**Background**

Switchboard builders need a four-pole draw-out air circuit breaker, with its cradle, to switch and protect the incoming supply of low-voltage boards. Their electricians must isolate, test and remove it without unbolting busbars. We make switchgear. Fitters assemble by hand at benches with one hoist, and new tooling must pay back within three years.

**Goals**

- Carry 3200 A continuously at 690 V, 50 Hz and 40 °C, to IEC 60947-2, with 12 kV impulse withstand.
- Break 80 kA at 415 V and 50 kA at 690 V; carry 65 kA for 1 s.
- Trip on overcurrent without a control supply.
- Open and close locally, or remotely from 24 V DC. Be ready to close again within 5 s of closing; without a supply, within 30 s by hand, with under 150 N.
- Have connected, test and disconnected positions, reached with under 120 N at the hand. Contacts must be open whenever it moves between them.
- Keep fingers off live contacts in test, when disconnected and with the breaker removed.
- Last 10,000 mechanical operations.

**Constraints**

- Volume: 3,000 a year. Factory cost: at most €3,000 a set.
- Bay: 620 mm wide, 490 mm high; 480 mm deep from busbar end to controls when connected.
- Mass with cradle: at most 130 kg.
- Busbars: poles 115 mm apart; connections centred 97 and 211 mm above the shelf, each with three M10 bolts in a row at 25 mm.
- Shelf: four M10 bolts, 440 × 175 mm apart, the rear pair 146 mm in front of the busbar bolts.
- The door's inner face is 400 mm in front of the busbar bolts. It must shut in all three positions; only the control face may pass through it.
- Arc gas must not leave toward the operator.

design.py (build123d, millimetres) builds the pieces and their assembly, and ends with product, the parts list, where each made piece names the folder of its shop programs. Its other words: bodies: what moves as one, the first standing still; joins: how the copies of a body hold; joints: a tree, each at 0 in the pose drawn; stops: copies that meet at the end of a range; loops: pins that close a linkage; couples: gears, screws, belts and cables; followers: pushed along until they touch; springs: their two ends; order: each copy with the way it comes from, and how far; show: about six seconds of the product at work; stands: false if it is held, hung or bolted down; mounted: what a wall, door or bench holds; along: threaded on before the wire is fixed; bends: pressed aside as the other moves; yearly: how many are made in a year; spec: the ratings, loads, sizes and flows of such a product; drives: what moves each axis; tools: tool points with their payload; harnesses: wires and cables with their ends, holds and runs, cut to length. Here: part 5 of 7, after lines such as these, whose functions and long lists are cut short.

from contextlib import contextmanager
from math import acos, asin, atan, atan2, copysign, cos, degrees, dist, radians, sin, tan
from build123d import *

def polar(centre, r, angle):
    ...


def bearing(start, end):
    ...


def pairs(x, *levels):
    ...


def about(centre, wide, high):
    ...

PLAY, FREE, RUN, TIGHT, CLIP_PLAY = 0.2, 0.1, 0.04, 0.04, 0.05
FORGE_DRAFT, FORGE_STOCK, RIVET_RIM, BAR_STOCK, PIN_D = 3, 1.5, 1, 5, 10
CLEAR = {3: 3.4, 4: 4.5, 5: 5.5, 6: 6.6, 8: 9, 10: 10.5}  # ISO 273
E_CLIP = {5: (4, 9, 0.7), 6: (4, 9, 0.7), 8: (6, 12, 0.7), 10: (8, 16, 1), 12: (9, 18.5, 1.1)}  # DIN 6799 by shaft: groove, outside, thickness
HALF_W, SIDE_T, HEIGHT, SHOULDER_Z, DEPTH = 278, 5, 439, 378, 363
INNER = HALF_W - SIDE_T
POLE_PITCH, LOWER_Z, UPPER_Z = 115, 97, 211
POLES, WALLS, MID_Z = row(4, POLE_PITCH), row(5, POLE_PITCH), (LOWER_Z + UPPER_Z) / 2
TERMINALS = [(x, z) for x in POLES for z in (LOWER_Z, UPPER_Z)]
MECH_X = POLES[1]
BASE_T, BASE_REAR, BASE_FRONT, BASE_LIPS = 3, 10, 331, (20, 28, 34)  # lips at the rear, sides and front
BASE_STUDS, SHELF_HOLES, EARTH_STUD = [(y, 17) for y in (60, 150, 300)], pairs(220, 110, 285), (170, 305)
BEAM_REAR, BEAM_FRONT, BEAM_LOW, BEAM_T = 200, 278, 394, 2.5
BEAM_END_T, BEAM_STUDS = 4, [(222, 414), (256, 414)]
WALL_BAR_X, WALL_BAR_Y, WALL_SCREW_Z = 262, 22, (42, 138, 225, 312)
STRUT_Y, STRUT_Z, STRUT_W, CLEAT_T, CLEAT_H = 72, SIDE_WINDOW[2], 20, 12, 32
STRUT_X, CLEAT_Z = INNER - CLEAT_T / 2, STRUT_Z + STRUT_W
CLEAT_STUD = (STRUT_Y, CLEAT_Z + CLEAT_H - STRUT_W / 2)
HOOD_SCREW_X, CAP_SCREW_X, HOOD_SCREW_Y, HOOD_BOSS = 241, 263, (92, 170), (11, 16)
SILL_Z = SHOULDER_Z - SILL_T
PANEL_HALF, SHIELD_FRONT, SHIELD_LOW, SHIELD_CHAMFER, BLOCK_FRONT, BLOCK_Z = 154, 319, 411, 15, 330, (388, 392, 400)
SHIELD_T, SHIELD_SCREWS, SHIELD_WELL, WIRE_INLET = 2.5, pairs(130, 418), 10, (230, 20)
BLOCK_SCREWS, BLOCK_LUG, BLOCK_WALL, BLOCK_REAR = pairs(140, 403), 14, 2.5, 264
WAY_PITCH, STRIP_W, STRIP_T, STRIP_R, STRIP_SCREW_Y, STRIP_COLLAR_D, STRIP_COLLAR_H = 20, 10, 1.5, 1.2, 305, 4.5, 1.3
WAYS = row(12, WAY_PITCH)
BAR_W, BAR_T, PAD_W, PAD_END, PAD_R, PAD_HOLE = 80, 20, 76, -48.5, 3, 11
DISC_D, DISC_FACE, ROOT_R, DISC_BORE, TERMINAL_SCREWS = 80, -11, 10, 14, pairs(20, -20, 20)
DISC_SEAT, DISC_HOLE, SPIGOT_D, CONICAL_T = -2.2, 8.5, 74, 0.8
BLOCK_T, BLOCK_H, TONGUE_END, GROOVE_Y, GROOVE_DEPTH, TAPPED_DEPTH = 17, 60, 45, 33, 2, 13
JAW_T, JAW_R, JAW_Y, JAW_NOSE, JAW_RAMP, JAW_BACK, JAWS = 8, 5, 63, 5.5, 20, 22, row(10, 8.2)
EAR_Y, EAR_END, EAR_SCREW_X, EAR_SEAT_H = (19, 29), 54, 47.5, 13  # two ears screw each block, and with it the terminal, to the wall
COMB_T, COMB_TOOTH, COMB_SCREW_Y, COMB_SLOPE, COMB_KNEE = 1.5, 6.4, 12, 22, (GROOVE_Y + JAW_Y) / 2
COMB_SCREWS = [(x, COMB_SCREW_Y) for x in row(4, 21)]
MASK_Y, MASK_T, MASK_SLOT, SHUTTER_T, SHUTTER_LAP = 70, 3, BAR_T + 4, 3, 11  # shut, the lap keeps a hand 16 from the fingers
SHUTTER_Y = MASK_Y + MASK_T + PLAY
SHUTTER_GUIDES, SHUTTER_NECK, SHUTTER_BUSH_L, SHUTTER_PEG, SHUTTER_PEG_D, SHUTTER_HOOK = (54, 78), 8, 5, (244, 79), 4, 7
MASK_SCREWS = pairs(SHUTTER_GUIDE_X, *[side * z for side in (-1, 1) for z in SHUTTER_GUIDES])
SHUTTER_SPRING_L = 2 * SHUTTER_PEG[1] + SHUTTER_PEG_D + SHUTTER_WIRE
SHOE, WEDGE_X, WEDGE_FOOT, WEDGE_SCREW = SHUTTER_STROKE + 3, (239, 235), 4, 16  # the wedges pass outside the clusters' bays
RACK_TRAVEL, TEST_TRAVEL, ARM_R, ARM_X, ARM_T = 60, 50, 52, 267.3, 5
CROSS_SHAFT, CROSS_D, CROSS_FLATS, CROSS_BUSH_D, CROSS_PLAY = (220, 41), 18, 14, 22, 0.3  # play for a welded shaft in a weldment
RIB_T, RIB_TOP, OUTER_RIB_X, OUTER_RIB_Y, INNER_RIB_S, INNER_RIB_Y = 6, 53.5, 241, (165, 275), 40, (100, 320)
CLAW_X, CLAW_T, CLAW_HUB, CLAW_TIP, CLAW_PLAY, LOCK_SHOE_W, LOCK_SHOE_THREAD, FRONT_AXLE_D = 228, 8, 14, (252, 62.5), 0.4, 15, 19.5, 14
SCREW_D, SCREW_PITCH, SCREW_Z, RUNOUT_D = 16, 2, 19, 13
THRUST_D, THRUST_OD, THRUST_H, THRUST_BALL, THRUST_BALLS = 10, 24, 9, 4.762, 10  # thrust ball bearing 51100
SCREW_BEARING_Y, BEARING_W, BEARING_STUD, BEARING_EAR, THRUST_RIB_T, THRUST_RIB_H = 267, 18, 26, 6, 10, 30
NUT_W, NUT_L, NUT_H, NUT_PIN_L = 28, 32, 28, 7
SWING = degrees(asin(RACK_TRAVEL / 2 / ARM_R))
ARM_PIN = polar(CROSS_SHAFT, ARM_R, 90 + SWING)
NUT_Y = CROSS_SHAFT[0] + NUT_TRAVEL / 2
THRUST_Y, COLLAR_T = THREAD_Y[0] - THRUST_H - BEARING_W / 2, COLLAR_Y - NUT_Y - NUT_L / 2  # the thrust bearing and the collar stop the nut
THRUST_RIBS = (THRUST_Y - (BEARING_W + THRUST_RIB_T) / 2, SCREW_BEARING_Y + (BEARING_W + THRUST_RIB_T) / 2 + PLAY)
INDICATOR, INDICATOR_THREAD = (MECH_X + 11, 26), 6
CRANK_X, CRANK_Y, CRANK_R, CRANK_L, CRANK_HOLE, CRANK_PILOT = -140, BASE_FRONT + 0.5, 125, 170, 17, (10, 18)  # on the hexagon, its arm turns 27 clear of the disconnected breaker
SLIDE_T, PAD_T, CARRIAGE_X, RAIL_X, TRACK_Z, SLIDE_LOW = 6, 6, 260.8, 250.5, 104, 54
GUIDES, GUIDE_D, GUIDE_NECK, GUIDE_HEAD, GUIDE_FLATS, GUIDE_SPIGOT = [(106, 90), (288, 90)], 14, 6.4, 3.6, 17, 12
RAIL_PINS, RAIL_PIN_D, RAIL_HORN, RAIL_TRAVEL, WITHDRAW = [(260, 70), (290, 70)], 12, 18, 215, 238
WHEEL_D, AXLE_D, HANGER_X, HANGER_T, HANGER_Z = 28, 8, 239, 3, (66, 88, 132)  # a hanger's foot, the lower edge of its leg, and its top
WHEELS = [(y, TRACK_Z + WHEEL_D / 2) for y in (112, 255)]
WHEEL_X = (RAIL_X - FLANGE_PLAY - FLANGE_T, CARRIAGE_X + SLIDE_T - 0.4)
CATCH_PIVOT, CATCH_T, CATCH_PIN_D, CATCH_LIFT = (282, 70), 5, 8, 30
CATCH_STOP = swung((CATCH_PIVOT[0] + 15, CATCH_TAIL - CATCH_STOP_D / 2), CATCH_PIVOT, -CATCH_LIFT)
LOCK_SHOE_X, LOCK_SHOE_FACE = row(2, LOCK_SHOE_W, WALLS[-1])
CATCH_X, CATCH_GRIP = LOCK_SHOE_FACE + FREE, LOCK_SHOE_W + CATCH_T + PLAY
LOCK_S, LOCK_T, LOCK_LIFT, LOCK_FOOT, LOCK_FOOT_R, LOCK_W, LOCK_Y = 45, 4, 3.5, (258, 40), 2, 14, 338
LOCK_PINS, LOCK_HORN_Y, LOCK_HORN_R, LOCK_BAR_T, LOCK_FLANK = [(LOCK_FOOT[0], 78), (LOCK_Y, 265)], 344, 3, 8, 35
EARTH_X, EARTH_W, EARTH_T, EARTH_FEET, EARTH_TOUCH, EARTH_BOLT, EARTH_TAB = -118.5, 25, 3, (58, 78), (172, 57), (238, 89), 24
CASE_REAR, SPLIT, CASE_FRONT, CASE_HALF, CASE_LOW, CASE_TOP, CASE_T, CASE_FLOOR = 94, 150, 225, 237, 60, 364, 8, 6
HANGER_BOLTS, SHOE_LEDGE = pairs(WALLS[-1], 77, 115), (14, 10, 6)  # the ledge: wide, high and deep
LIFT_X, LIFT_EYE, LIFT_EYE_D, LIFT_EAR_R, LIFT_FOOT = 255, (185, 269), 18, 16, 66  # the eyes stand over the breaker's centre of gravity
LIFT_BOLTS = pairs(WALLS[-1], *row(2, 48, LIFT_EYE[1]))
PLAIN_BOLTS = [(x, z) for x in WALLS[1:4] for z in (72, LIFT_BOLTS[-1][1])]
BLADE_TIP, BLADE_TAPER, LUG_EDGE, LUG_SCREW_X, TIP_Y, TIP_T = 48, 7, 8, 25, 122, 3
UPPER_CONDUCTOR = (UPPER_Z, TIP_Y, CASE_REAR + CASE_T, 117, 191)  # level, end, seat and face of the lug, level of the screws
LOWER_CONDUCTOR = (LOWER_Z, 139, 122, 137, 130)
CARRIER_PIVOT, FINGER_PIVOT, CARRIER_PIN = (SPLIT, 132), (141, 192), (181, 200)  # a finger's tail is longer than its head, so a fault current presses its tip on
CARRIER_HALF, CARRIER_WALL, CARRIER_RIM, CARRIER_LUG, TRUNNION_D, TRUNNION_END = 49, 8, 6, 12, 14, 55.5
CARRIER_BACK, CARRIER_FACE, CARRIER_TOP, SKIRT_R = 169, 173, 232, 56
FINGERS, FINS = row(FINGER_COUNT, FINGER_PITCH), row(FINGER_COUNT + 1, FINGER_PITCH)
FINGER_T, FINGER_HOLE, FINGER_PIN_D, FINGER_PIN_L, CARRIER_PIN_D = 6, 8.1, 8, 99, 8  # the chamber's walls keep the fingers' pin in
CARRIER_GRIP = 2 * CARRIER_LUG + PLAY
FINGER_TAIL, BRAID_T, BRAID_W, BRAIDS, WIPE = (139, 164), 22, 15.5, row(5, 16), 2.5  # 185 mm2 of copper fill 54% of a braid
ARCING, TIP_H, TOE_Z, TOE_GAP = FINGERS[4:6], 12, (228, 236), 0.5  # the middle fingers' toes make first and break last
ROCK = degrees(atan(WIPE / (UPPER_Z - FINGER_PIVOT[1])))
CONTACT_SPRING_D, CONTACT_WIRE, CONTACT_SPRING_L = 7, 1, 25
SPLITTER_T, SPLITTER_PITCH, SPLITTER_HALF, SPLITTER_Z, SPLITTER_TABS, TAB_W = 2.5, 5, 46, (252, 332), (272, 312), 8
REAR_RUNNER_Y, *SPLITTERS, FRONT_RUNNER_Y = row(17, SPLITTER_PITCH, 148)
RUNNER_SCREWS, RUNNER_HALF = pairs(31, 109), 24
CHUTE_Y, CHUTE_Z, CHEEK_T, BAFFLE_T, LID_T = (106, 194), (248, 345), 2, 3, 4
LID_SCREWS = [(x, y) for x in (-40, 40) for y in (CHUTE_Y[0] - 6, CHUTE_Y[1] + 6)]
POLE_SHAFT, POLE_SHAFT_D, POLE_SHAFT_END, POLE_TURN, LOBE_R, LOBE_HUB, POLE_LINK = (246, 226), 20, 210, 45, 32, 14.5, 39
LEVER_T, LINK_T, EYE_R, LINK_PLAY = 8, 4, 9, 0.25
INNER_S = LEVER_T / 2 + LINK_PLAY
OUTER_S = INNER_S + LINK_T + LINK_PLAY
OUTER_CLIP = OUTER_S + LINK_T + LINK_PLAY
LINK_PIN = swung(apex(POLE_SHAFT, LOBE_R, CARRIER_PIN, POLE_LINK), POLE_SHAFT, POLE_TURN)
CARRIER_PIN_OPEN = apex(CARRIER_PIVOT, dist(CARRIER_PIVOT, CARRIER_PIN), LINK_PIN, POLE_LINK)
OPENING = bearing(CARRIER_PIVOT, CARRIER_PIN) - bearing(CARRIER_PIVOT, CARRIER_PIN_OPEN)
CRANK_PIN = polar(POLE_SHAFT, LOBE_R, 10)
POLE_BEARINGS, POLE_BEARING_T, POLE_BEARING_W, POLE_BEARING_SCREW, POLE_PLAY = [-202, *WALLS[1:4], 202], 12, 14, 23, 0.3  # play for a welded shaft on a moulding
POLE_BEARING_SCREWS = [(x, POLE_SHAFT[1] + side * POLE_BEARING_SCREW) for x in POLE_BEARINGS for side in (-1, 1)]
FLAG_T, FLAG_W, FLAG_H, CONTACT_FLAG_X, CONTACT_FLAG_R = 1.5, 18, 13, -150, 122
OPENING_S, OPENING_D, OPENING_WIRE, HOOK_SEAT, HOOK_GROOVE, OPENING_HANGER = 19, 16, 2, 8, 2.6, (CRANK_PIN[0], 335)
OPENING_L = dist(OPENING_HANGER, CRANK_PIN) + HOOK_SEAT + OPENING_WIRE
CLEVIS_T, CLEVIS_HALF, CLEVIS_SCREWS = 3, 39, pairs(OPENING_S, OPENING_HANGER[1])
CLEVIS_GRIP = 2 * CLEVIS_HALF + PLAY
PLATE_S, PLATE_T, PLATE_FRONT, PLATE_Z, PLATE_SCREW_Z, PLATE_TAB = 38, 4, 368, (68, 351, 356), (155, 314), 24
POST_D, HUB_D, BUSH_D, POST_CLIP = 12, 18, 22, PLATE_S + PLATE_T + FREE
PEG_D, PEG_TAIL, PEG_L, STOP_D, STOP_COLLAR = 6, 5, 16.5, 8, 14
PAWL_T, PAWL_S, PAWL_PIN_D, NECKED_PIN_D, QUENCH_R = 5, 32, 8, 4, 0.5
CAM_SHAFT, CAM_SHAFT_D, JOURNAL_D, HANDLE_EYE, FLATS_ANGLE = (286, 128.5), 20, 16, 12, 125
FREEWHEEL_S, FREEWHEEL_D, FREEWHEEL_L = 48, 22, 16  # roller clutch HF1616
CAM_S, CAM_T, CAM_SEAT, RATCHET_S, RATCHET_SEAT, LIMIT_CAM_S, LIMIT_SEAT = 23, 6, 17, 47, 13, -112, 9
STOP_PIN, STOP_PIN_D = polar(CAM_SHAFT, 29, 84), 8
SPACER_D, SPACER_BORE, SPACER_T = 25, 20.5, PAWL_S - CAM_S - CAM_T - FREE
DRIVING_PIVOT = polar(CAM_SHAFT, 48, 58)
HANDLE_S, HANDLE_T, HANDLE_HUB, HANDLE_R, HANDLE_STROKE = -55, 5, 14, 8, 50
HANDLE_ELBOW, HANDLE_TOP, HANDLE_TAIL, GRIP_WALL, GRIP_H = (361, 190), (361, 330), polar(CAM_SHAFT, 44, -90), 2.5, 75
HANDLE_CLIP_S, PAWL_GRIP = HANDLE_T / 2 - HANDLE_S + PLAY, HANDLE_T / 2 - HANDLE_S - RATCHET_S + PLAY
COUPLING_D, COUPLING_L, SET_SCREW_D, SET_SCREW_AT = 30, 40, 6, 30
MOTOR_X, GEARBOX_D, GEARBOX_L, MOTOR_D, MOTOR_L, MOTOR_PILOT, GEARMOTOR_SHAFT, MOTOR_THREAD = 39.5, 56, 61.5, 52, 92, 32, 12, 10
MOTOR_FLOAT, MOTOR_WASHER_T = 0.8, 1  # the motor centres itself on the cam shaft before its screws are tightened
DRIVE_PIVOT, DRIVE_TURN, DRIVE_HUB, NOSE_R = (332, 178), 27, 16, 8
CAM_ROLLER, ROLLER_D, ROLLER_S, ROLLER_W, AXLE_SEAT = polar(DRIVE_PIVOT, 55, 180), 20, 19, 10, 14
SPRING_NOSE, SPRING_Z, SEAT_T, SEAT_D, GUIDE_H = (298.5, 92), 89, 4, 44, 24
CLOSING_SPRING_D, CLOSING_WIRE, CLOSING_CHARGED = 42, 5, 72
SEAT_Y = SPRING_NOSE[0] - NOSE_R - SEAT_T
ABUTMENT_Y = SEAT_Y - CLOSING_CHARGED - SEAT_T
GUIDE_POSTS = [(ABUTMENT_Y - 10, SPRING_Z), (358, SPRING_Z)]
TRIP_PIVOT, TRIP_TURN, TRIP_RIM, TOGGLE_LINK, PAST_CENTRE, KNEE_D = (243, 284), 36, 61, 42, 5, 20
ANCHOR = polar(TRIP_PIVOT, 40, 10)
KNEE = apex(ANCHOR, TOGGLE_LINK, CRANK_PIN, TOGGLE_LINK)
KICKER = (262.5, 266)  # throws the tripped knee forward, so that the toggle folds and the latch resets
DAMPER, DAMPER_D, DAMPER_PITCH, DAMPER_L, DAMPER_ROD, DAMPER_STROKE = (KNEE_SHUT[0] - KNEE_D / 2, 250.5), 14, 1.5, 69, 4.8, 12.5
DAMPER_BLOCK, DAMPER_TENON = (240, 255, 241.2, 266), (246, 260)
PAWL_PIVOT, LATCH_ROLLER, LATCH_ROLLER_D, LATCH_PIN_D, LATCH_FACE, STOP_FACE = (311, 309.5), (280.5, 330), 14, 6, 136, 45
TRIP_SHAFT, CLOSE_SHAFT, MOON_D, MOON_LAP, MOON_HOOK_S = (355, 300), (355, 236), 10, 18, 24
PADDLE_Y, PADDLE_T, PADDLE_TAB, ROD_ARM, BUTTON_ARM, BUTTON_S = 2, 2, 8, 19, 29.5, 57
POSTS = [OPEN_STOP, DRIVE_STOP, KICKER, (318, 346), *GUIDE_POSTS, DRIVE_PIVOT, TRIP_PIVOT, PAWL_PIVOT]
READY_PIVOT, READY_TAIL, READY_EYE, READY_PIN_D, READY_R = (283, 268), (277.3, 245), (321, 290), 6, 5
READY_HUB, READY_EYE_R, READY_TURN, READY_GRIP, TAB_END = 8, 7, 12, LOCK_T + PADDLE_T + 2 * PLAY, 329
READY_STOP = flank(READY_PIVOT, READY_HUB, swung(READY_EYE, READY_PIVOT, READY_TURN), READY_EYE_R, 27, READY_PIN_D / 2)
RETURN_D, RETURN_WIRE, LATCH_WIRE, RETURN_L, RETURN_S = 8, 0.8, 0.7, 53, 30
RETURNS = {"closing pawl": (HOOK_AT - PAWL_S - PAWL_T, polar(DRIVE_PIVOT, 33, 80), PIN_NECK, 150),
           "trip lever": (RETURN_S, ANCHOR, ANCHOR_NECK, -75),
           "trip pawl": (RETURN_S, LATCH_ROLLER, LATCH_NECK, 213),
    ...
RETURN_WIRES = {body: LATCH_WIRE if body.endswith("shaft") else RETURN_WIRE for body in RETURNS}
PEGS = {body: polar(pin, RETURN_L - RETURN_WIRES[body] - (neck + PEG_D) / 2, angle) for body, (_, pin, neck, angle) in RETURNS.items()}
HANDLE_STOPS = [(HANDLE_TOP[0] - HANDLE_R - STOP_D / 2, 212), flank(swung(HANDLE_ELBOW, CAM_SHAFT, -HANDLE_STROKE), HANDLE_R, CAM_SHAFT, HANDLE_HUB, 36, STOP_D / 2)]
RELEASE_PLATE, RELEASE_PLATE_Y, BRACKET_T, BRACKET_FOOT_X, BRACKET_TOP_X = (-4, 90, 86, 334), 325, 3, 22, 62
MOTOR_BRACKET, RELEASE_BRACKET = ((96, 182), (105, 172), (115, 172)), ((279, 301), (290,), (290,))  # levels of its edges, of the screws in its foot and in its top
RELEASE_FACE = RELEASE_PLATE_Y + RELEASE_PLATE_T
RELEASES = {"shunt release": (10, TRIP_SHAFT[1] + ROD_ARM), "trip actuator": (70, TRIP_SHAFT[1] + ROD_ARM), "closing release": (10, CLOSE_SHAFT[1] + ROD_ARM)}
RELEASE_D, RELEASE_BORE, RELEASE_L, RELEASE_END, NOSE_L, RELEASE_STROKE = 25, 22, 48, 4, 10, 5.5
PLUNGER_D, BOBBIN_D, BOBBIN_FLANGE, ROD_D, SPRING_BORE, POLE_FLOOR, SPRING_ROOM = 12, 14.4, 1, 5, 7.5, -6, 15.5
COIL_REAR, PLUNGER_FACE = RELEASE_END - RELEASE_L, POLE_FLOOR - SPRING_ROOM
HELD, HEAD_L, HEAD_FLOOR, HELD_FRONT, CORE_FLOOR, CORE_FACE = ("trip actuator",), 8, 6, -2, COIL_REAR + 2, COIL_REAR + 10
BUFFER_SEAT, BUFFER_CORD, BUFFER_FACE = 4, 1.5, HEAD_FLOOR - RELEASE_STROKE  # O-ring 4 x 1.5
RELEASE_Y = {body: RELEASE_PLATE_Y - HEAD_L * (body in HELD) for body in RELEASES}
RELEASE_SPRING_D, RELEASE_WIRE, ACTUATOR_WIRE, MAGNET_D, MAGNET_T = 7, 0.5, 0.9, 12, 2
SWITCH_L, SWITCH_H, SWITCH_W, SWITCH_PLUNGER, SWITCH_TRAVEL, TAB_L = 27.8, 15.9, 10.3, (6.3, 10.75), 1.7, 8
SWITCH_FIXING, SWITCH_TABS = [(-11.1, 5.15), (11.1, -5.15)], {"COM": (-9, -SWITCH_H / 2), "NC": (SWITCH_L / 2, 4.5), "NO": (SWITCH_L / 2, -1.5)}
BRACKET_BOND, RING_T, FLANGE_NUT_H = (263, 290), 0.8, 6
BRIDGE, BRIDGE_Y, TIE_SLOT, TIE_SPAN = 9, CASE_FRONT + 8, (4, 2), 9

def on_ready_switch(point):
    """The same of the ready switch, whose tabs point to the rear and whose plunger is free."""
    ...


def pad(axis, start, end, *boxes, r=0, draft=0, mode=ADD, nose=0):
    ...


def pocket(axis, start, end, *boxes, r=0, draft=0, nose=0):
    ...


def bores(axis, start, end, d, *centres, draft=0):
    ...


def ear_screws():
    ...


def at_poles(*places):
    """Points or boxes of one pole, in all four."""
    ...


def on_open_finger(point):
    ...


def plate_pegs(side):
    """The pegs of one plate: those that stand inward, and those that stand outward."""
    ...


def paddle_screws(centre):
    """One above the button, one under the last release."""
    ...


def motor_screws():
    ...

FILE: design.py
def make_tie_mount():
    """A foot for the screw, and beside it a bridge for the tie."""
    with BuildPart() as mount:
        pad("z", 0, 2, (-5, BRIDGE + 4, -5, 5), r=1.5)
        pad("z", 2, 5.5, about((BRIDGE, 0), 8, 10), r=1.5)
        pocket("x", BRIDGE - 5, BRIDGE + 5, (-2.5, 2.5, 2, 4))
        bores("z", 0, 2, CLEAR[4])
    return mount.part


# ---- Assembly: each fit() gives copies their places, their body, their step of the order and their joins
WAY = {"+x": (1, 0, 0), "-x": (-1, 0, 0), "+y": (0, 1, 0), "-y": (0, -1, 0), "+z": (0, 0, 1), "-z": (0, 0, -1)}
SIDES = [(-1, "left", "-x", "+x"), (1, "right", "+x", "-x")]  # sign, name, outward, inward
PLACES, BODIES, JOINS, SPRINGS, STEPS = {}, {"cradle": []}, [], [], [[]]


def at(x, y, z, along="+z", across=None):
    """A place whose z lies along that way, and its x across."""
    return Plane((x, y, z), WAY[across or {"x": "+y", "y": "+x", "z": "+x"}[along[1]]], WAY[along]).location


def swing(centre, angle):
    return Pos(0, *centre) * Rot(angle, 0, 0) * Pos(0, -centre[0], -centre[1])


def between(x, start, end):
    """The place of a link from one pin to another."""
    return Pos(x, *start) * Rot(bearing(start, end), 0, 0)


def put(names, way, travel, **step):
    STEPS[-1].append({"put": names, **({"from": WAY.get(way, way), "travel": travel} if way else {}), **step})


def fit(piece, body, places, way=None, travel=40, step=None, **joins):
    """Joins are given as kind=copy, or kind=[a copy for each]."""
    names = []
    for place in places if isinstance(places, list) else [places]:
        PLACES.setdefault(piece, []).append(place)
        names.append(f"{piece}-{len(PLACES[piece])}")
    BODIES.setdefault(body, []).extend(names)
    if way == "with":  # in one step with the piece before
        STEPS[-1][-1]["put"] = STEPS[-1][-1]["put"] + names
    else:
        put(names, way, travel, **step or {})
    for kind, others in joins.items():
        join(kind, *zip(names, others if isinstance(others, list) else [others] * len(names)))
    return names if isinstance(places, list) else names[0]


def join(kind, *couples):
    JOINS.extend([a, b, kind] for a, b in couples)


@contextmanager
def built_aside(name, way, travel=None, **step):
    STEPS.append([])
    yield
    group = {"group": name, "steps": STEPS.pop()}
    STEPS[-1].append(group)
    put(["@" + name], way, travel, **step)


def fit_clip(shaft, body, pin, point, along, way="+y"):
    mouth = {"+": "-", "-": "+"}[way[0]] + way[1]
    fit(f"E-clip {E_CLIP[shaft][0]} mm", body, at(*point, along, mouth), way, 12, snap=pin)


def fit_clips(body, pin, x, s, centre, way="+y"):
    for side, _, outward, _ in SIDES:
        fit_clip(PIN_D, body, pin, (x + side * s, *centre), outward, way)


def fit_springs(piece, fixed, moving, places, length, way=None, travel=40, **step):
    for name, place in zip(fit(piece, fixed, places, way, travel, step), places):
        SPRINGS.append({"copy": name, "from": [fixed, tuple(place.position)], "to": [moving, tuple((place * Pos(0, 0, length)).position)]})


def fit_returns(outside):
    """The return springs outside the mechanism's plates, or those between them."""
    for body, (s, _, _, angle) in RETURNS.items():
        if (abs(s) > PLATE_S) == outside:
            wire = RETURN_WIRES[body]
            place = Pos(MECH_X + s, *polar(PEGS[body], (PEG_D + wire) / 2, angle)) * Rot(angle + 90, 0, -90)
            fit_springs("Latch spring" if wire == LATCH_WIRE else "Return spring", "breaker", body, [place], RETURN_L, in_place="opened")


def fit_screws(piece, body, y, centres, along="+y", travel=30):
    """On the breaker, machine screws without a serrated nut are set with threadlocker."""
    return fit(piece, body, [at(x, y, z, along) for x, z in centres], along, travel)


def assemble_base():
    base = fit("Base", "cradle", Pos())
    inner = fit("Inner rib", "cradle", [Pos(MECH_X + side * INNER_RIB_S) for side in (-1, 1)], "+z", weld=base)
    for cross in fit("Thrust rib", "cradle", [Pos(MECH_X, y) for y in THRUST_RIBS], "+z", 60, weld=base):
        join("weld", *[(cross, rib) for rib in inner])
    ribs = fit("Outer rib", "cradle", [Pos(side * OUTER_RIB_X) for side in (-1, 1)], "+z", weld=base)
    fit("Interlock bar", "cradle", Pos(MECH_X + LOCK_S + LOCK_T / 2), "+z", weld=base)
    blocks = [(MECH_X, THRUST_Y), (MECH_X, SCREW_BEARING_Y), (CRANK_X, SCREW_BEARING_Y)]
    studs, feet = [(x + u, y) for x, y in blocks for u in (-BEARING_STUD, BEARING_STUD)], [(EARTH_X, y) for y in EARTH_FEET]
    fit("Weld stud M8", "cradle", [Pos(*p, BASE_T) for p in studs], "+z", weld=base)
    fit("Weld stud M6", "cradle", [Pos(*p, BASE_T) for p in feet], "+z", weld=base)
    fit("Earth stud", "cradle", Pos(*EARTH_STUD), "-z", press=base)
    fit("Washer M8", "cradle", Pos(*EARTH_STUD, BASE_T), "+z")
    fit("Nut M8", "cradle", Pos(*EARTH_STUD, BASE_T + 1.6), "+z")
    with built_aside("racking drive", "+z", 60):
        fit("Lead screw", "lead screw", at(MECH_X, 0, SCREW_Z, "+y"))
        fit("Racking nut", "racking nut", Pos(MECH_X, NUT_Y), "-y", 90)
        seat = at(MECH_X, THRUST_Y + BEARING_W / 2, SCREW_Z, "+y")
        fit("Thrust bearing shaft washer", "lead screw", seat * Pos(0, 0, THRUST_H) * Rot(180, 0, 0), "-y")
        fit("Thrust bearing balls", "lead screw", seat, "with")  # their cage turns with the screw
        fit("Thrust bearing housing washer", "cradle", seat, "with")
        fit("Thrust block", "cradle", Pos(*blocks[0]), "-y")
        fit("Screw bearing", "cradle", Pos(*blocks[1]), "+y", 60)
    fit("Screw bearing", "cradle", Pos(*blocks[2]), "+z")
    fit("Flange nut M8", "cradle", [Pos(*p, BASE_T + BEARING_EAR) for p in studs], "+z", 20)
    fit("Earth spring", "cradle", Pos(EARTH_X), "+z", 60)
    fit("Flange nut M6", "cradle", [Pos(*p, BASE_T + EARTH_T) for p in feet], "+z", 20)
    with built_aside("cross shaft", (0, *polar((0, 0), 1, 90 + SWING)), 70):
        shaft = fit("Cross shaft", "cross shaft", Pos(0, *CROSS_SHAFT) * Rot(SWING, 0, 0))
        for side, _, outward, _ in SIDES:
            fit("Racking fork", "cross shaft", Pos(MECH_X + side * (NUT_W + SLIDE_T + 1) / 2 - SLIDE_T / 2), outward, 330, weld=shaft)
            fit("Locking claw", "cross shaft", Pos(side * CLAW_X), outward, 60, weld=shaft)
    for (side, _, outward, inward), rib in zip(SIDES, ribs):
        fit("Cross shaft bush", "cradle", at(0, *CROSS_SHAFT, outward), outward, 60, press=rib)
        arm = fit("Racking arm", "cross shaft", Pos(side * (ARM_X + ARM_T / 2) - ARM_T / 2), outward, press=shaft)
        fit("Arm pin", "cross shaft", at(side * (ARM_X + ARM_T), *ARM_PIN, inward), outward, press=arm)
    fit("Position rod", "racking nut", at(INDICATOR[0], 0, INDICATOR[1], "+y"), "+y", 100)

def assemble_sides():
    for side, name, outward, inward in SIDES:
        with built_aside(f"{name} side", outward, 60):
            plate, turn = fit("Side plate", "cradle", Pos(side * (INNER + SIDE_T / 2) - SIDE_T / 2)), Rot(0, 180 * (side < 0), 0)
            fit("Weld stud M6", "cradle", [at(side * INNER, *p, inward) for p in BASE_STUDS + BEAM_STUDS], inward, weld=plate)
            fit("Weld pin 6", "cradle", at(side * INNER, *CLEAT_STUD, inward), inward, weld=plate)
            fit("Weld stud M8", "cradle", [at(side * INNER, *p, inward) for p in GUIDES], inward, weld=plate)
            for piece in ("Rear slide pad", "Front slide pad"):
                fit(piece, "cradle", Pos(side * (INNER - PAD_T / 2) - PAD_T / 2), inward, weld=plate)
            fit("Wall bar", "cradle", Pos(side * WALL_BAR_X, WALL_BAR_Y), inward, weld=plate)
            fit("Hood ledge", "cradle", Pos(0, 0, SILL_Z - BAR_STOCK / 2) * turn, inward, weld=plate)
            fit("Grip bar", "cradle", Pos(0, 0, STRUT_Z - BAR_STOCK / 2) * turn, inward, weld=plate)
            fit("Strut cleat", "cradle", Pos(side * STRUT_X), inward, weld=plate)
        if side < 0:
            with built_aside("beam", inward, 60):
                beam = fit("Beam", "cradle", Pos())
                fit("Weld nut M4", "cradle", [at(MECH_X + s, BEAM_FRONT - BEAM_T, z, "-y") for s, z in SHIELD_SCREWS + BLOCK_SCREWS], "-y", 20, weld=beam)
                for end, _, way, _ in SIDES:
                    fit("Beam end", "cradle", Pos(end * (INNER - BEAM_END_T / 2) - BEAM_END_T / 2), way, weld=beam)
    for side, name, _, inward in SIDES:
        for t, studs in ((BASE_T, BASE_STUDS), (BEAM_END_T, BEAM_STUDS)):
            fit("Flange nut M6", "cradle", [at(side * (INNER - t), *p, inward) for p in studs], step={"path": [(-side * 50, 0, 0), (0, 0, HEIGHT / 2 - studs[0][1])]})
        with built_aside(f"{name} carriage", None, path=[(-side * 12, 0, 0), (0, 0, 80)]):
            carriage = fit("Carriage", f"{name} carriage", Pos(side * (CARRIAGE_X + SLIDE_T / 2) - SLIDE_T / 2))
            pins = [fit(piece, f"{name} carriage", at(side * CARRIAGE_X, *p, inward), inward, stake=carriage) for piece, p in zip(("Draw pin", "Rail pin"), RAIL_PINS)]
        fit("Guide bush", "cradle", [at(side * (INNER - PAD_T), *p, inward) for p in GUIDES], inward)
        fit("Rail", f"{name} rail", Pos(side * (RAIL_X + SLIDE_T / 2) - SLIDE_T / 2), step={"path": [(-side * 18, 0, 0), (0, 0, 80)]})
        for pin, centre in zip(pins, RAIL_PINS):
            fit_clip(RAIL_PIN_D, f"{name} carriage", pin, (side * (RAIL_X - PLAY), *centre), inward, "+z")


def assemble_terminal_wall():
    fit("Terminal wall", "cradle", Pos())
    rows, turns = [Pos(x, 0, z) for x, z in TERMINALS], [Rot(0, 0, 0), Rot(0, 180, 0)]
    fit("Terminal", "cradle", rows, "-y")
    for n, place in enumerate(rows, 1):
        with built_aside(f"cluster {n}", "+y", 80):
            fit("Cluster block", "cradle", place)
            for turn, way in zip(turns, ("+z", "-z")):
                for first in (0, 1):
                    fit("Cluster finger", "cradle", [place * turn * Pos(x) for x in JAWS[first::2]], way)
                fit("Cluster spring", "cradle", place * turn, way)
                fit("Cap screw M5x10", "cradle", [place * turn * Pos(*p, BLOCK_H / 2 + COMB_T) for p in COMB_SCREWS], way)
    screws = [(x + u, z + v) for x, z in TERMINALS for u, v in TERMINAL_SCREWS]
    fit_screws("Conical washer M8", "cradle", DISC_SEAT, screws, "-y", 60)
    fit_screws("Cap screw M8x20", "cradle", DISC_SEAT - CONICAL_T, screws, "-y", 70)
    fit_screws("Tapping screw 6.3x25", "cradle", EAR_Y[1], ear_screws(), travel=70)
    fit("Shutter mask", "cradle", Pos(0, MASK_Y, MID_Z), "+y")
    for turn, body in zip(turns, ("upper shutter", "lower shutter")):
        fit("Shutter blade", body, Pos(0, SHUTTER_Y, MID_Z) * turn, "+y")
    screws = [(x, MID_Z + z) for x, z in MASK_SCREWS]
    fit_screws("Shutter bush", "cradle", MASK_Y + MASK_T, screws)
    fit_screws("Tapping screw 4.2x19", "cradle", MASK_Y + MASK_T + SHUTTER_BUSH_L, screws)
    hooks = [Pos(*p, MID_Z - SHUTTER_SPRING_L / 2) for p in pairs(SHUTTER_PEG[0], SHUTTER_Y + SHUTTER_HOOK)]
    fit_springs("Shutter spring", "lower shutter", "upper shutter", hooks, SHUTTER_SPRING_L, "+y")
    for n, side, body in ((1, 1, "upper shutter"), (2, -1, "lower shutter")):
        pegs = pairs(SHUTTER_PEG[0], MID_Z + side * SHUTTER_PEG[1])
        fit("Push-on washer", body, [at(x, SHUTTER_Y + SHUTTER_HOOK + 0.5, z, "+y") for x, z in pegs], "+y", clamp=f"Shutter blade-{n}")


def assemble_cradle():
    assemble_base()
    assemble_sides()
    with built_aside("terminal wall", "-y", 100):
        assemble_terminal_wall()
    for side, *_ in SIDES:
        fit("Tapping screw 6.3x19", "cradle", [at(side * WALL_BAR_X, WALL_BAR_Y + BAR_STOCK, z, "+y") for z in WALL_SCREW_Z], step={"path": [(0, 100, 0), (-side * 60, 0, 0)]})
    fit("Strut", "cradle", Pos(0, STRUT_Y, STRUT_Z), "+y", 310)
    fit("Cap screw M5x30", "cradle", [at(*p, STRUT_Z, "-z") for p in pairs(STRUT_X, STRUT_Y)], "-z")
    fit("Sill", "cradle", Pos(0, 0, SILL_Z), "+z", 70)
    for piece in ("Arc hood", "Hood cap left", "Hood cap right"):
        fit(piece, "cradle", Pos(), "+z", 70)
    fit("Tapping screw 4.2x19", "cradle", [at(*p, SILL_Z - BAR_STOCK, "-z") for x in (HOOD_SCREW_X, CAP_SCREW_X) for p in pairs(x, *HOOD_SCREW_Y)], "-z", 25)
    with built_aside("control terminals", "+y", 110):
        fit("Control terminal block", "cradle", Pos(MECH_X))
        fit("Contact strip", "cradle", [Pos(MECH_X + s) for s in WAYS], "+y", 70)
        fit("Pan screw M3x5", "cradle", [Pos(MECH_X + s, STRIP_SCREW_Y, BLOCK_Z[1] + STRIP_T) for s in WAYS], "+z")
    fit_screws("Pan screw M4x10", "cradle", BEAM_FRONT + BLOCK_WALL, [(MECH_X + s, z) for s, z in BLOCK_SCREWS])
    fit("Terminal shield", "cradle", Pos(MECH_X), "+y", 90)
    fit_screws("Pan screw M4x10", "cradle", BEAM_FRONT + SHIELD_T, [(MECH_X + s, z) for s, z in SHIELD_SCREWS], travel=50)


def assemble_pole(n, x):
    pole = Pos(x)
    with built_aside(f"sensor {n}", "+y", 60):
        case = fit("Sensor case", "breaker", pole)
        with built_aside(f"measuring coil {n}", "+y", 30):
            former = fit("Coil former", "breaker", pole)
            measuring = fit("Measuring winding", "breaker", pole, step={"in_place": "wound"}, glue=former)
        with built_aside(f"supply coil {n}", "+y", 30):
            core = fit("Sensor core", "breaker", pole)
            supply = fit("Supply winding", "breaker", pole, step={"in_place": "wound"}, glue=core)
        potting = fit("Sensor potting", "breaker", pole, step={"in_place": "poured"})
        join("glue", *[(potting, other) for other in (case, former, measuring, core, supply)])
    with built_aside(f"fixed contact {n}", "+y", 110):
        upper = fit("Upper conductor", "breaker", pole)
        fit("Fixed tip", "breaker", [Pos(x, TIP_Y, UPPER_Z) * Rot(0, turn, 0) for turn in (180, 0)], "+y", braze=upper)
        with built_aside(f"runner {n}", "+z", 40):
            fit("Runner tip", "breaker", pole, "+y", braze=fit("Rear runner", "breaker", pole))
        fit("Pan screw M4x12", "breaker", [Pos(x + u, y, UPPER_Z + BAR_T / 2 + SPLITTER_T) for u, y in RUNNER_SCREWS], "+z")
    carrier = pole * swing(CARRIER_PIVOT, -OPENING)
    places = [carrier * swing(FINGER_PIVOT, ROCK) * Pos(u) for u in FINGERS]
    with built_aside(f"moving contact {n}", "+y", 110):
        rearward, forward = [(0, *polar((0, 0), side, -OPENING)) for side in (-1, 1)]
        fingers = fit("Contact finger", f"fingers {n}", places)
        for tip, arcing in (("Finger tip", False), ("Arcing tip", True)):
            chosen = [k for k, u in enumerate(FINGERS) if (u in ARCING) == arcing]
            fit(tip, f"fingers {n}", [places[k] for k in chosen], rearward, braze=[fingers[k] for k in chosen])
        braids = fit("Braid", "breaker", [Pos(x + u) for u in BRAIDS], "-z")
        lower = fit("Lower conductor", "breaker", pole, "-y")
        for braid, u in zip(braids, BRAIDS):
            join("weld", (braid, lower))
            SPRINGS.append({"copy": braid, "from": ["breaker", (x + u, LOWER_CONDUCTOR[1], LOWER_Z)], "to": [f"fingers {n}", (x + u, *on_open_finger(FINGER_TAIL))]})
        with built_aside(f"carrier {n}", forward, 50):
            body = fit("Contact carrier", f"carrier {n}", carrier)
            fit("Pole link", f"pole link {n}", between(x - LEVER_T / 2, LINK_PIN, CARRIER_PIN_OPEN), "+y")
            pin = fit("Carrier pin", f"carrier {n}", at(x - CARRIER_LUG, *CARRIER_PIN_OPEN, "+x"), "-x", 70)
            fit_clip(CARRIER_PIN_D, f"carrier {n}", pin, (x - CARRIER_LUG + CARRIER_GRIP, *CARRIER_PIN_OPEN), "+x")
            fit_springs("Contact spring", f"carrier {n}", f"fingers {n}", [carrier * at(u, CARRIER_BACK, UPPER_Z, "-y") for u in FINGERS], CONTACT_SPRING_L, rearward)
        fit("Finger pin", f"carrier {n}", carrier * at(-FINGER_PIN_L / 2, *FINGER_PIVOT, "+x"), "+x", 110, press=body)


def assemble_chute(n, x):
    with built_aside(f"arc chute {n}", "+z", 140):
        left = fit("Chute cheek", "breaker", Pos(x - SPLITTER_HALF - CHEEK_T))
        plates = fit("Splitter", "breaker", [Pos(x, y) * Rot(0, 0, 180 * k) for k, y in enumerate(SPLITTERS)], "+x")
        plates = [*plates, fit("Front runner", "breaker", Pos(x), "+x")]
        right = fit("Chute cheek", "breaker", Pos(x + SPLITTER_HALF), "+x")
        join("stake", *[(plate, cheek) for plate in plates for cheek in (left, right)])


def fit_wheels(front):
    end = ("rear", "front")[front]
    for side, name, outward, inward in SIDES:
        with built_aside(f"{name} {end} wheel", ("-y", "+y")[front], 90):
            place = at(0, *WHEELS[front], outward)
            if front:
                shoe = fit("Lock shoe", "breaker", Pos(side * WALLS[-1]))
                fit("Dowel 4x16", "breaker", at(side * (CATCH_X + CATCH_T), *CATCH_STOP, inward), outward, press=shoe)
                pin = fit("Catch pin", "breaker", at(side * LOCK_SHOE_X, *CATCH_PIVOT, outward), inward)
                fit("Catch", f"{name} catch", Pos(side * (CATCH_X + CATCH_T / 2) - CATCH_T / 2), outward)
                fit_clip(CATCH_PIN_D, "breaker", pin, (side * (LOCK_SHOE_X + CATCH_GRIP), *CATCH_PIVOT), outward)
                axle = fit("Front axle", "breaker", place, outward, press=shoe)
            else:
                axle = fit("Wheel axle", "breaker", place, outward, stake=fit(f"Hanger {name} rear", "breaker", Pos()))
            fit("Wheel", f"{name} {end} wheel", place, outward)
            fit_clip(PIN_D, "breaker", axle, (side * (WHEEL_X[1] + PLAY), *WHEELS[front]), outward)


def assemble_body():
    washer = 1.6
    fit("Rear casing", "breaker", Pos())
    for n, x in enumerate(POLES, 1):
        assemble_pole(n, x)
    for (*_, z), screw in ((UPPER_CONDUCTOR, "Cap screw M6x25"), (LOWER_CONDUCTOR, "Cap screw M6x45")):
        fit_screws("Washer M6", "breaker", CASE_REAR, at_poles(*pairs(LUG_SCREW_X, z)), "-y")
        fit_screws(screw, "breaker", CASE_REAR - washer, at_poles(*pairs(LUG_SCREW_X, z)), "-y", 50)
    fit("Front casing", "breaker", Pos(), "+y", 110)
    for front in (False, True):
        fit_wheels(front)
    fit_screws("Cap screw M6x150", "breaker", CASE_REAR - HANGER_T, HANGER_BOLTS, "-y", 160)
    fit_screws("Washer M6", "breaker", CASE_REAR, LIFT_BOLTS + PLAIN_BOLTS, "-y")
    fit_screws("Cap screw M6x150", "breaker", CASE_REAR - washer, LIFT_BOLTS + PLAIN_BOLTS, "-y", 160)
    fit("Lifting eye", "breaker", [Pos(0, 0, LIFT_EYE[1]) * Rot(0, turn, 0) for turn in (180, 0)], "+y")
    for t, bolts in ((HANGER_T, LIFT_BOLTS), (0, PLAIN_BOLTS)):
        fit_screws("Flange nut M6", "breaker", CASE_FRONT + t, bolts)
    fit("Shutter wedge", "breaker", [Pos(0, 0, MID_Z) * Rot(0, turn, 0) for turn in (180, 0)], "-y", 60)
    fit_screws("Tapping screw 4.2x19", "breaker", CASE_REAR - WEDGE_FOOT, pairs(WALLS[-1], MID_Z - WEDGE_SCREW, MID_Z + WEDGE_SCREW), "-y")
    for n, x in enumerate(POLES, 1):
        assemble_chute(n, x)
    for piece in ("Chute baffle", "Chute lid"):
        fit(piece, "breaker", [Pos(x) for x in POLES], "+z")
    fit("Tapping screw 4.2x19", "breaker", [Pos(*p, CASE_TOP + LID_T) for p in at_poles(*LID_SCREWS)], "+z")


def assemble_pole_shaft():
    with built_aside("pole shaft", "+y", 130):
        shaft = fit("Pole shaft", "pole shaft", at(0, *POLE_SHAFT, "+x"))
        for x in POLES[::-1]:
            if x == MECH_X:
                fit("Ready cam", "pole shaft", Pos(MECH_X + LOCK_S), "-x", POLE_SHAFT_END + 20, weld=shaft)
            if x == POLES[0]:
                fit("Contact flag", "pole shaft", Pos(CONTACT_FLAG_X, *POLE_SHAFT), "-x", 80, weld=shaft)
            for s in (INNER_S, -INNER_S - LINK_T):
                fit("Lobe", "pole shaft", Pos(x + s), "-x", x + POLE_SHAFT_END + 20, weld=shaft)
    for x in POLES:
        fit_clips("pole shaft", fit("Link pin", "pole shaft", at(x, *LINK_PIN, "+x"), "+x", 22), x, OUTER_S, LINK_PIN)
    fit("Pole shaft bearing", "breaker", [Pos(x) for x in POLE_BEARINGS], "+y")
    fit_screws("Tapping screw 6.3x25", "breaker", CASE_FRONT + POLE_BEARING_T, POLE_BEARING_SCREWS)


def fit_plate(side, name, outward, inward):
    plate, (inner, outer), face = fit(f"Mechanism plate {name}", "breaker", Pos(MECH_X)), plate_pegs(side), MECH_X + side * PLATE_S
    if side < 0:
        fit("Handle stop", "breaker", [at(face - PLATE_T, *stop, outward) for stop in HANDLE_STOPS], outward, weld=plate)
    fit("Cam shaft bush", "breaker", at(face, *CAM_SHAFT, outward), outward, press=plate)
    seat = at(face + side * PLATE_T, *TRIP_SHAFT, inward)
    fit("Trip bearing outer ring", "breaker", seat, outward, press=plate)
    fit("Trip bearing inner ring", "trip shaft", seat, "with")
    fit("Peg", "breaker", [at(face, *peg, inward) for peg in inner], inward, press=plate)
    piece, centres = ("Peg", outer) if side < 0 else ("Interlock pin", [*LOCK_PINS, READY_PIVOT, READY_STOP])
    fit(piece, "breaker", [at(face + side * PLATE_T, *centre, outward) for centre in centres], outward, press=plate)


def fit_pawl(body, s, along, way, travel=90):
    """The pawl lies from s along that way, and so does its spring's pin."""
    with built_aside(body, way, travel):
        pawl = fit(body.capitalize(), body, Pos(MECH_X + s - PAWL_T * (along == "-x")))
        fit("Necked pin 4x12", body, at(MECH_X + s, *RETURNS[body][1], along), along, press=pawl)


def fit_paddle(piece, body, centre, way):
    fit(piece, body, Pos(MECH_X, *centre), way)
    fit_screws("Pan screw M3x8", body, centre[0] + PADDLE_Y + PADDLE_T, [(MECH_X + s, centre[1]) for s, _ in paddle_screws(centre)])


def on_mechanism(centre, s=0, along="+x"):
    return at(MECH_X + s, *centre, along)


def beside_lever(side, s=INNER_S):
    """The x of a link that stands so far to that side of the middle."""
    return MECH_X + side * (s + LINK_T / 2) - LINK_T / 2


def assemble_closing_train():
    with built_aside("cam shaft", "+x", 160):
        shaft = fit("Cam shaft", "cam shaft", Pos(MECH_X, *CAM_SHAFT) * Rot(FLATS_ANGLE, 0, 0))
        cams = [fit("Charging cam", "cam shaft", Pos(MECH_X + side * (CAM_S + CAM_T / 2) - CAM_T / 2), outward, 100, press=shaft) for side, _, outward, _ in SIDES]
        fit("Stop pin", "cam shaft", on_mechanism(STOP_PIN, -CAM_S, "-x"), "-x", press=cams[0])
        for (side, _, outward, _), count in zip(SIDES, (3, 1)):
            for k in range(count):
                fit("Cam spacer", "cam shaft", on_mechanism(CAM_SHAFT, side * (CAM_S + CAM_T + k * SPACER_T), outward), outward, 100)
        fit("Holding ratchet", "cam shaft", Pos(MECH_X + PAWL_S, *CAM_SHAFT), "+x", press=shaft)
    with built_aside("drive lever", (0, *polar((0, 0), 1, 20)), 110):
        hub = fit("Drive hub", "drive lever", on_mechanism(DRIVE_PIVOT))
        arm = fit("Drive lever", "drive lever", Pos(MECH_X), "+x", press=hub)
        axle = fit("Roller axle", "drive lever", on_mechanism(CAM_ROLLER), "+x", press=arm)
        for side, name, outward, _ in SIDES:
            body, place = f"{name} cam roller", on_mechanism(CAM_ROLLER, side * ROLLER_S, outward)
            with built_aside(body, outward, 30):
                fit("Needle bearing cup", body, place, outward, press=fit("Cam roller", body, place))
                fit("Needle bearing needles", body, place, "with")
        fit_clips("drive lever", axle, MECH_X, ROLLER_S + ROLLER_W + PLAY, CAM_ROLLER, "-y")
    with built_aside("closing spring", "-y", 190):  # squeezed in a press and caged by two pins, which are drawn once the mechanism is shut
        hub = fit("Lever hub", "breaker", on_mechanism(GUIDE_POSTS[0]))
        guides = [fit("Spring guide", "breaker", Pos(beside_lever(side)), outward, press=hub) for side, _, outward, _ in SIDES]
        abutment = fit("Spring abutment", "breaker", at(MECH_X, ABUTMENT_Y, SPRING_Z, "+y"), "+y", 170)
        join("press", *[(abutment, guide) for guide in guides])
        fit_springs("Closing spring", "breaker", "spring seat", [at(MECH_X, ABUTMENT_Y + SEAT_T, SPRING_Z, "+y")], CLOSING_CHARGED, "+y", 170)
        fit("Spring seat", "spring seat", at(MECH_X, SEAT_Y, SPRING_Z, "+y"), "+y", 100)


def assemble_opening_train():
    with built_aside("toggle", "+x", 90):
        hub = fit("Lever hub", "trip lever", on_mechanism(TRIP_PIVOT))
        fit("Trip lever", "trip lever", Pos(MECH_X), "+x", 50, press=hub)
        anchor = fit("Anchor pin", "trip lever", on_mechanism(ANCHOR), "+x", 50)
        left = fit("Upper link", "upper toggle", between(beside_lever(-1), ANCHOR, KNEE), "-x")
        pin = fit("Toggle pin", "upper toggle", on_mechanism(KNEE), "+x", press=left)
        fit("Knee roller", "upper toggle", on_mechanism(KNEE, -LEVER_T / 2), "+x")
        fit("Upper link", "upper toggle", between(beside_lever(1), ANCHOR, KNEE), "+x", press=pin)
        for side, _, outward, _ in SIDES:
            fit("Lower link", "lower toggle", between(beside_lever(side, OUTER_S), KNEE, CRANK_PIN), outward)
        fit_clips("trip lever", anchor, MECH_X, OUTER_S, ANCHOR, "+z")
        fit_clips("upper toggle", pin, MECH_X, OUTER_CLIP, KNEE)
    with built_aside("trip pawl", "+z", 70):
        hub = fit("Lever hub", "trip pawl", on_mechanism(PAWL_PIVOT))
        left = fit("Trip pawl", "trip pawl", Pos(beside_lever(-1)), "-x", press=hub)
        pin = fit("Latch pin", "trip pawl", on_mechanism(LATCH_ROLLER), "+x", press=left)
        fit("Latch roller", "trip pawl", on_mechanism(LATCH_ROLLER, -LEVER_T / 2), "+x")
        join("press", (fit("Trip pawl", "trip pawl", Pos(beside_lever(1)), "+x", press=hub), pin))


def assemble_mechanism():
    fit_plate(*SIDES[0])
    assemble_earth_strap()
    assemble_closing_train()
    fit_pawl("closing pawl", -PAWL_S - PAWL_T, "+x", "+y")
    assemble_opening_train()
    with built_aside("damper", "+x", 100):
        fit("Damper block", "breaker", Pos(MECH_X))
        fit("Damper body", "breaker", on_mechanism(DAMPER, along="+y"), "-y", 50)
        fit("Damper rod", "damper", on_mechanism(DAMPER, along="+y"), "with")
        fit("Damper nut", "breaker", at(MECH_X, DAMPER_BLOCK[0], DAMPER[1], "-y"), "-y", 50)
    pins = [("breaker", post, centre) for post, centre in zip(fit("Frame post", "breaker", [*map(on_mechanism, POSTS)], "+x", 100), POSTS)]
    fit_pawl("holding pawl", PAWL_S + PAWL_T, "-x", "+x")
    for body, centre in (("trip shaft", TRIP_SHAFT), ("close shaft", CLOSE_SHAFT)):
        with built_aside(body, "+x", 100):
            pins.append((body, fit(body.capitalize(), body, Pos(MECH_X, *centre)), centre))
            fit("Screw eye M4", body, Pos(MECH_X + MOON_HOOK_S, *polar(centre, MOON_D / 2, 90)), "+z")
    with built_aside("right plate", "+x", 120):
        fit_plate(*SIDES[1])
    for body, pin, centre in pins:
        fit_clips(body, pin, MECH_X, POST_CLIP, centre, "+z" if centre == KICKER else "+y")
    fit("Interlock rod", "interlock rod", Pos(MECH_X + LOCK_S), "+x", 100)
    for n, centre in enumerate(LOCK_PINS, 1):
        fit_clip(6, "breaker", f"Interlock pin-{n}", (MECH_X + LOCK_S + LOCK_T + FREE, *centre), "+x")
    fit_paddle("Trip paddle", "trip shaft", TRIP_SHAFT, "+y")
    fit("Drive ratchet", "cam shaft", Pos(MECH_X - RATCHET_S - PAWL_T, *CAM_SHAFT), "-x", 80, press="Cam shaft-1")
    fit_returns(outside=False)


def assemble_ready_lever():
    x = MECH_X + LOCK_S
    with built_aside("ready lever", None, path=[(40, 0, 0), (0, 0, 10), (55, 0, 0), (0, 150, 0)]):
        fit("Ready lever", "ready lever", Pos(x))
        pin = fit("Ready pin", "ready lever", at(x, *READY_EYE, "+x"), "-x")
        fit("Close link", "close link", Pos(MECH_X), "+x")
        fit_clip(READY_PIN_D, "ready lever", pin, (x + READY_GRIP, *READY_EYE), "+x")
    fit_clip(READY_PIN_D, "breaker", f"Interlock pin-{len(LOCK_PINS) + 1}", (x + LOCK_T + FREE, *READY_PIVOT), "+x")
    fit_paddle("Close paddle", "close shaft", CLOSE_SHAFT, "+x")
    face = MECH_X + PLATE_S + PLATE_T
    place = at(face, *on_ready_switch((0, 0)), "+x", "-y")
    fit("Switch body", "breaker", place, "+x")
    fit("Switch plunger", "ready switch", place, "with")
    fit("Pan screw M3x16", "breaker", [at(face + SWITCH_W, *on_ready_switch(hole), "+x") for hole in SWITCH_FIXING], "+x")


def assemble_earth_strap():
    face = -PLATE_S - PLATE_T - EARTH_T
    fit("Earth strap", "breaker", Pos(), "-z", 60)
    fit("Conical washer M8", "breaker", on_mechanism(EARTH_BOLT, face, "-x"), "-x")
    fit("Cap screw M8x20", "breaker", on_mechanism(EARTH_BOLT, face - CONICAL_T, "-x"), "-x")
    fit("Flange nut M8", "breaker", on_mechanism(EARTH_BOLT, -PLATE_S), "+x", 20)


def assemble_handle():
    with built_aside("handle", "-x", 70, turn={"at": (MECH_X, *CAM_SHAFT), "axis": WAY["-x"], "angle": HANDLE_STROKE - 5}):  # swung down, it passes under the contact flag
        handle, face = fit("Charging handle", "handle", Pos(MECH_X + HANDLE_S)), HANDLE_S - HANDLE_T / 2
        fit("Handle grip", "handle", Pos(MECH_X + HANDLE_S), "+z", GRIP_H + 10, overmould=handle)
        fit("Necked pin 4x12", "handle", on_mechanism(HANDLE_TAIL, face), "+x", press=handle)
    fit_clip(HANDLE_EYE, "cam shaft", "Cam shaft-1", (MECH_X - HANDLE_CLIP_S, *CAM_SHAFT), "-x")
    fit_pawl("driving pawl", -RATCHET_S, "-x", (0, *polar((0, 0), 1, 75)), 45)
    pin = fit("Pawl pin", "handle", on_mechanism(DRIVING_PIVOT, face), "-x")
    fit_clip(PAWL_PIN_D, "handle", pin, (MECH_X + face + PAWL_GRIP, *DRIVING_PIVOT), "+x", "+z")
    fit_returns(outside=True)


def assemble_opening_springs():
    x, (y, z) = POLES[3], OPENING_HANGER
    fit("Opening spring bracket", "breaker", Pos(x), "+y", 150)
    fit_screws("Tapping screw 6.3x19", "breaker", CASE_FRONT + CLEVIS_T, [(x + u, level) for u, level in CLEVIS_SCREWS])
    fit_clips("pole shaft", fit("Opening spring pin", "pole shaft", at(x, *CRANK_PIN, "+x"), "+x"), x, OUTER_S, CRANK_PIN)
    for side, *_ in SIDES:
        place = at(x + side * OPENING_S, y, z + (HOOK_SEAT + OPENING_WIRE) / 2, "-z", "+y")
        fit_springs("Opening spring", "breaker", "pole shaft", [place], OPENING_L, path=[(0, 0, -1.5), (side * 7, 0, 0), (0, 100, 0)])
    pin = fit("Spring hanger pin", "breaker", at(x + CLEVIS_HALF, y, z, "-x"), "+x", 90)
    fit_clip(HOOK_SEAT, "breaker", pin, (x + CLEVIS_HALF - CLEVIS_GRIP, y, z), "-x")


def fit_bracket(piece, levels):
    bracket = fit(piece, "breaker", Pos())
    fit("Weld nut M5", "breaker", [at(BRACKET_TOP_X, RELEASE_PLATE_Y - BRACKET_T, z, "-y") for z in levels[2]], "-y", weld=bracket)
    return bracket


def assemble_motor():
    with built_aside("motor drive", None, path=[(FREEWHEEL_L + 4, 0, 0), (0, 150, 0)]):
        place, end = at(MOTOR_X, *CAM_SHAFT, "-x"), on_mechanism(CAM_SHAFT, FREEWHEEL_S)
        fit("Motor gearbox", "breaker", place)
        fit("Motor", "breaker", place, "with")
        fit("Motor shaft", "cam shaft", place, "with")
        with built_aside("motor bracket", "-x", 70):
            fit_bracket("Motor bracket", MOTOR_BRACKET)
        fit("Washer M5", "breaker", [at(MOTOR_X - BRACKET_T, *p, "-x") for p in motor_screws()], "-x")
        fit("Cap screw M5x12", "breaker", [at(MOTOR_X - BRACKET_T - MOTOR_WASHER_T, *p, "-x") for p in motor_screws()], "-x")
        coupling = fit("Coupling", "cam shaft", end, "-x")
        fit("Freewheel", "cam shaft", end, "-x", press=coupling)
        fit("Set screw M6x10", "cam shaft", end * at(COUPLING_D / 2, 0, SET_SCREW_AT, "+x"), "+y")
    with built_aside("release bracket", "+y", 20):
        fit("Weld nut M4", "breaker", at(MOTOR_X - BRACKET_T, *BRACKET_BOND, "-x"), "-x", weld=fit_bracket("Release bracket", RELEASE_BRACKET))
    for _, levels, _ in (MOTOR_BRACKET, RELEASE_BRACKET):
        fit_screws("Tapping screw 6.3x19", "breaker", CASE_FRONT + BRACKET_T, [(BRACKET_FOOT_X, z) for z in levels])

def assemble_release(body, x, z):
    """The shunt and closing releases pull their plungers in; the trip actuator's is held back against a spring by a magnet."""
    place, held = at(x, RELEASE_Y[body], z, "+y"), body in HELD
    case = fit("Release case", "breaker", place)
    fit("Release head" if held else "Release pole", "breaker", place, "+y", press=case)
    with built_aside(f"coil of the {body}", "-y", 60):
        fit("Release winding", "breaker", place, step={"in_place": "wound"}, glue=fit("Release bobbin", "breaker", place))
    if not held:
        fit("Release ring", "breaker", place, "-y", press=case)
        fit_springs("Release spring", "breaker", body, [place * at(0, 0, POLE_FLOOR, "-z")], SPRING_ROOM, "-y", 50)
    with built_aside(f"plunger of the {body}", "-y", 90):
        rod = fit("Striker" if held else "Push rod", body, place, "+y", press=fit("Held plunger" if held else "Release plunger", body, place))
        if held:
            fit("Buffer ring", body, place * Pos(0, 0, BUFFER_FACE - BUFFER_CORD / 2), "+y", 50)
    if not held:
        return fit_clip(ROD_D, body, rod, (x, RELEASE_PLATE_Y + NOSE_L, z), "+y", "+z")
    fit_springs("Actuator spring", "breaker", body, [place * Pos(0, 0, CORE_FLOOR)], SPRING_ROOM, "-y")
    with built_aside(f"lid of the {body}", "-y", 20):
        seat = fit("Holding magnet", "breaker", place * Pos(0, 0, COIL_REAR - MAGNET_T), "+y", glue=fit("Actuator lid", "breaker", place, press=case))
        fit("Release core", "breaker", place, "+y", glue=seat)


def assemble_releases():
    with built_aside("releases", "+x", 160):
        fit("Release plate", "breaker", Pos())
        for body, centre in RELEASES.items():
            with built_aside(body, "-y", 40):
                assemble_release(body, *centre)
        fit_screws("Thin nut M10", "breaker", RELEASE_FACE, RELEASES.values())
    fit_screws("Cap screw M5x12", "breaker", RELEASE_FACE, [(BRACKET_TOP_X, z) for z in MOTOR_BRACKET[2] + RELEASE_BRACKET[2]], travel=15)
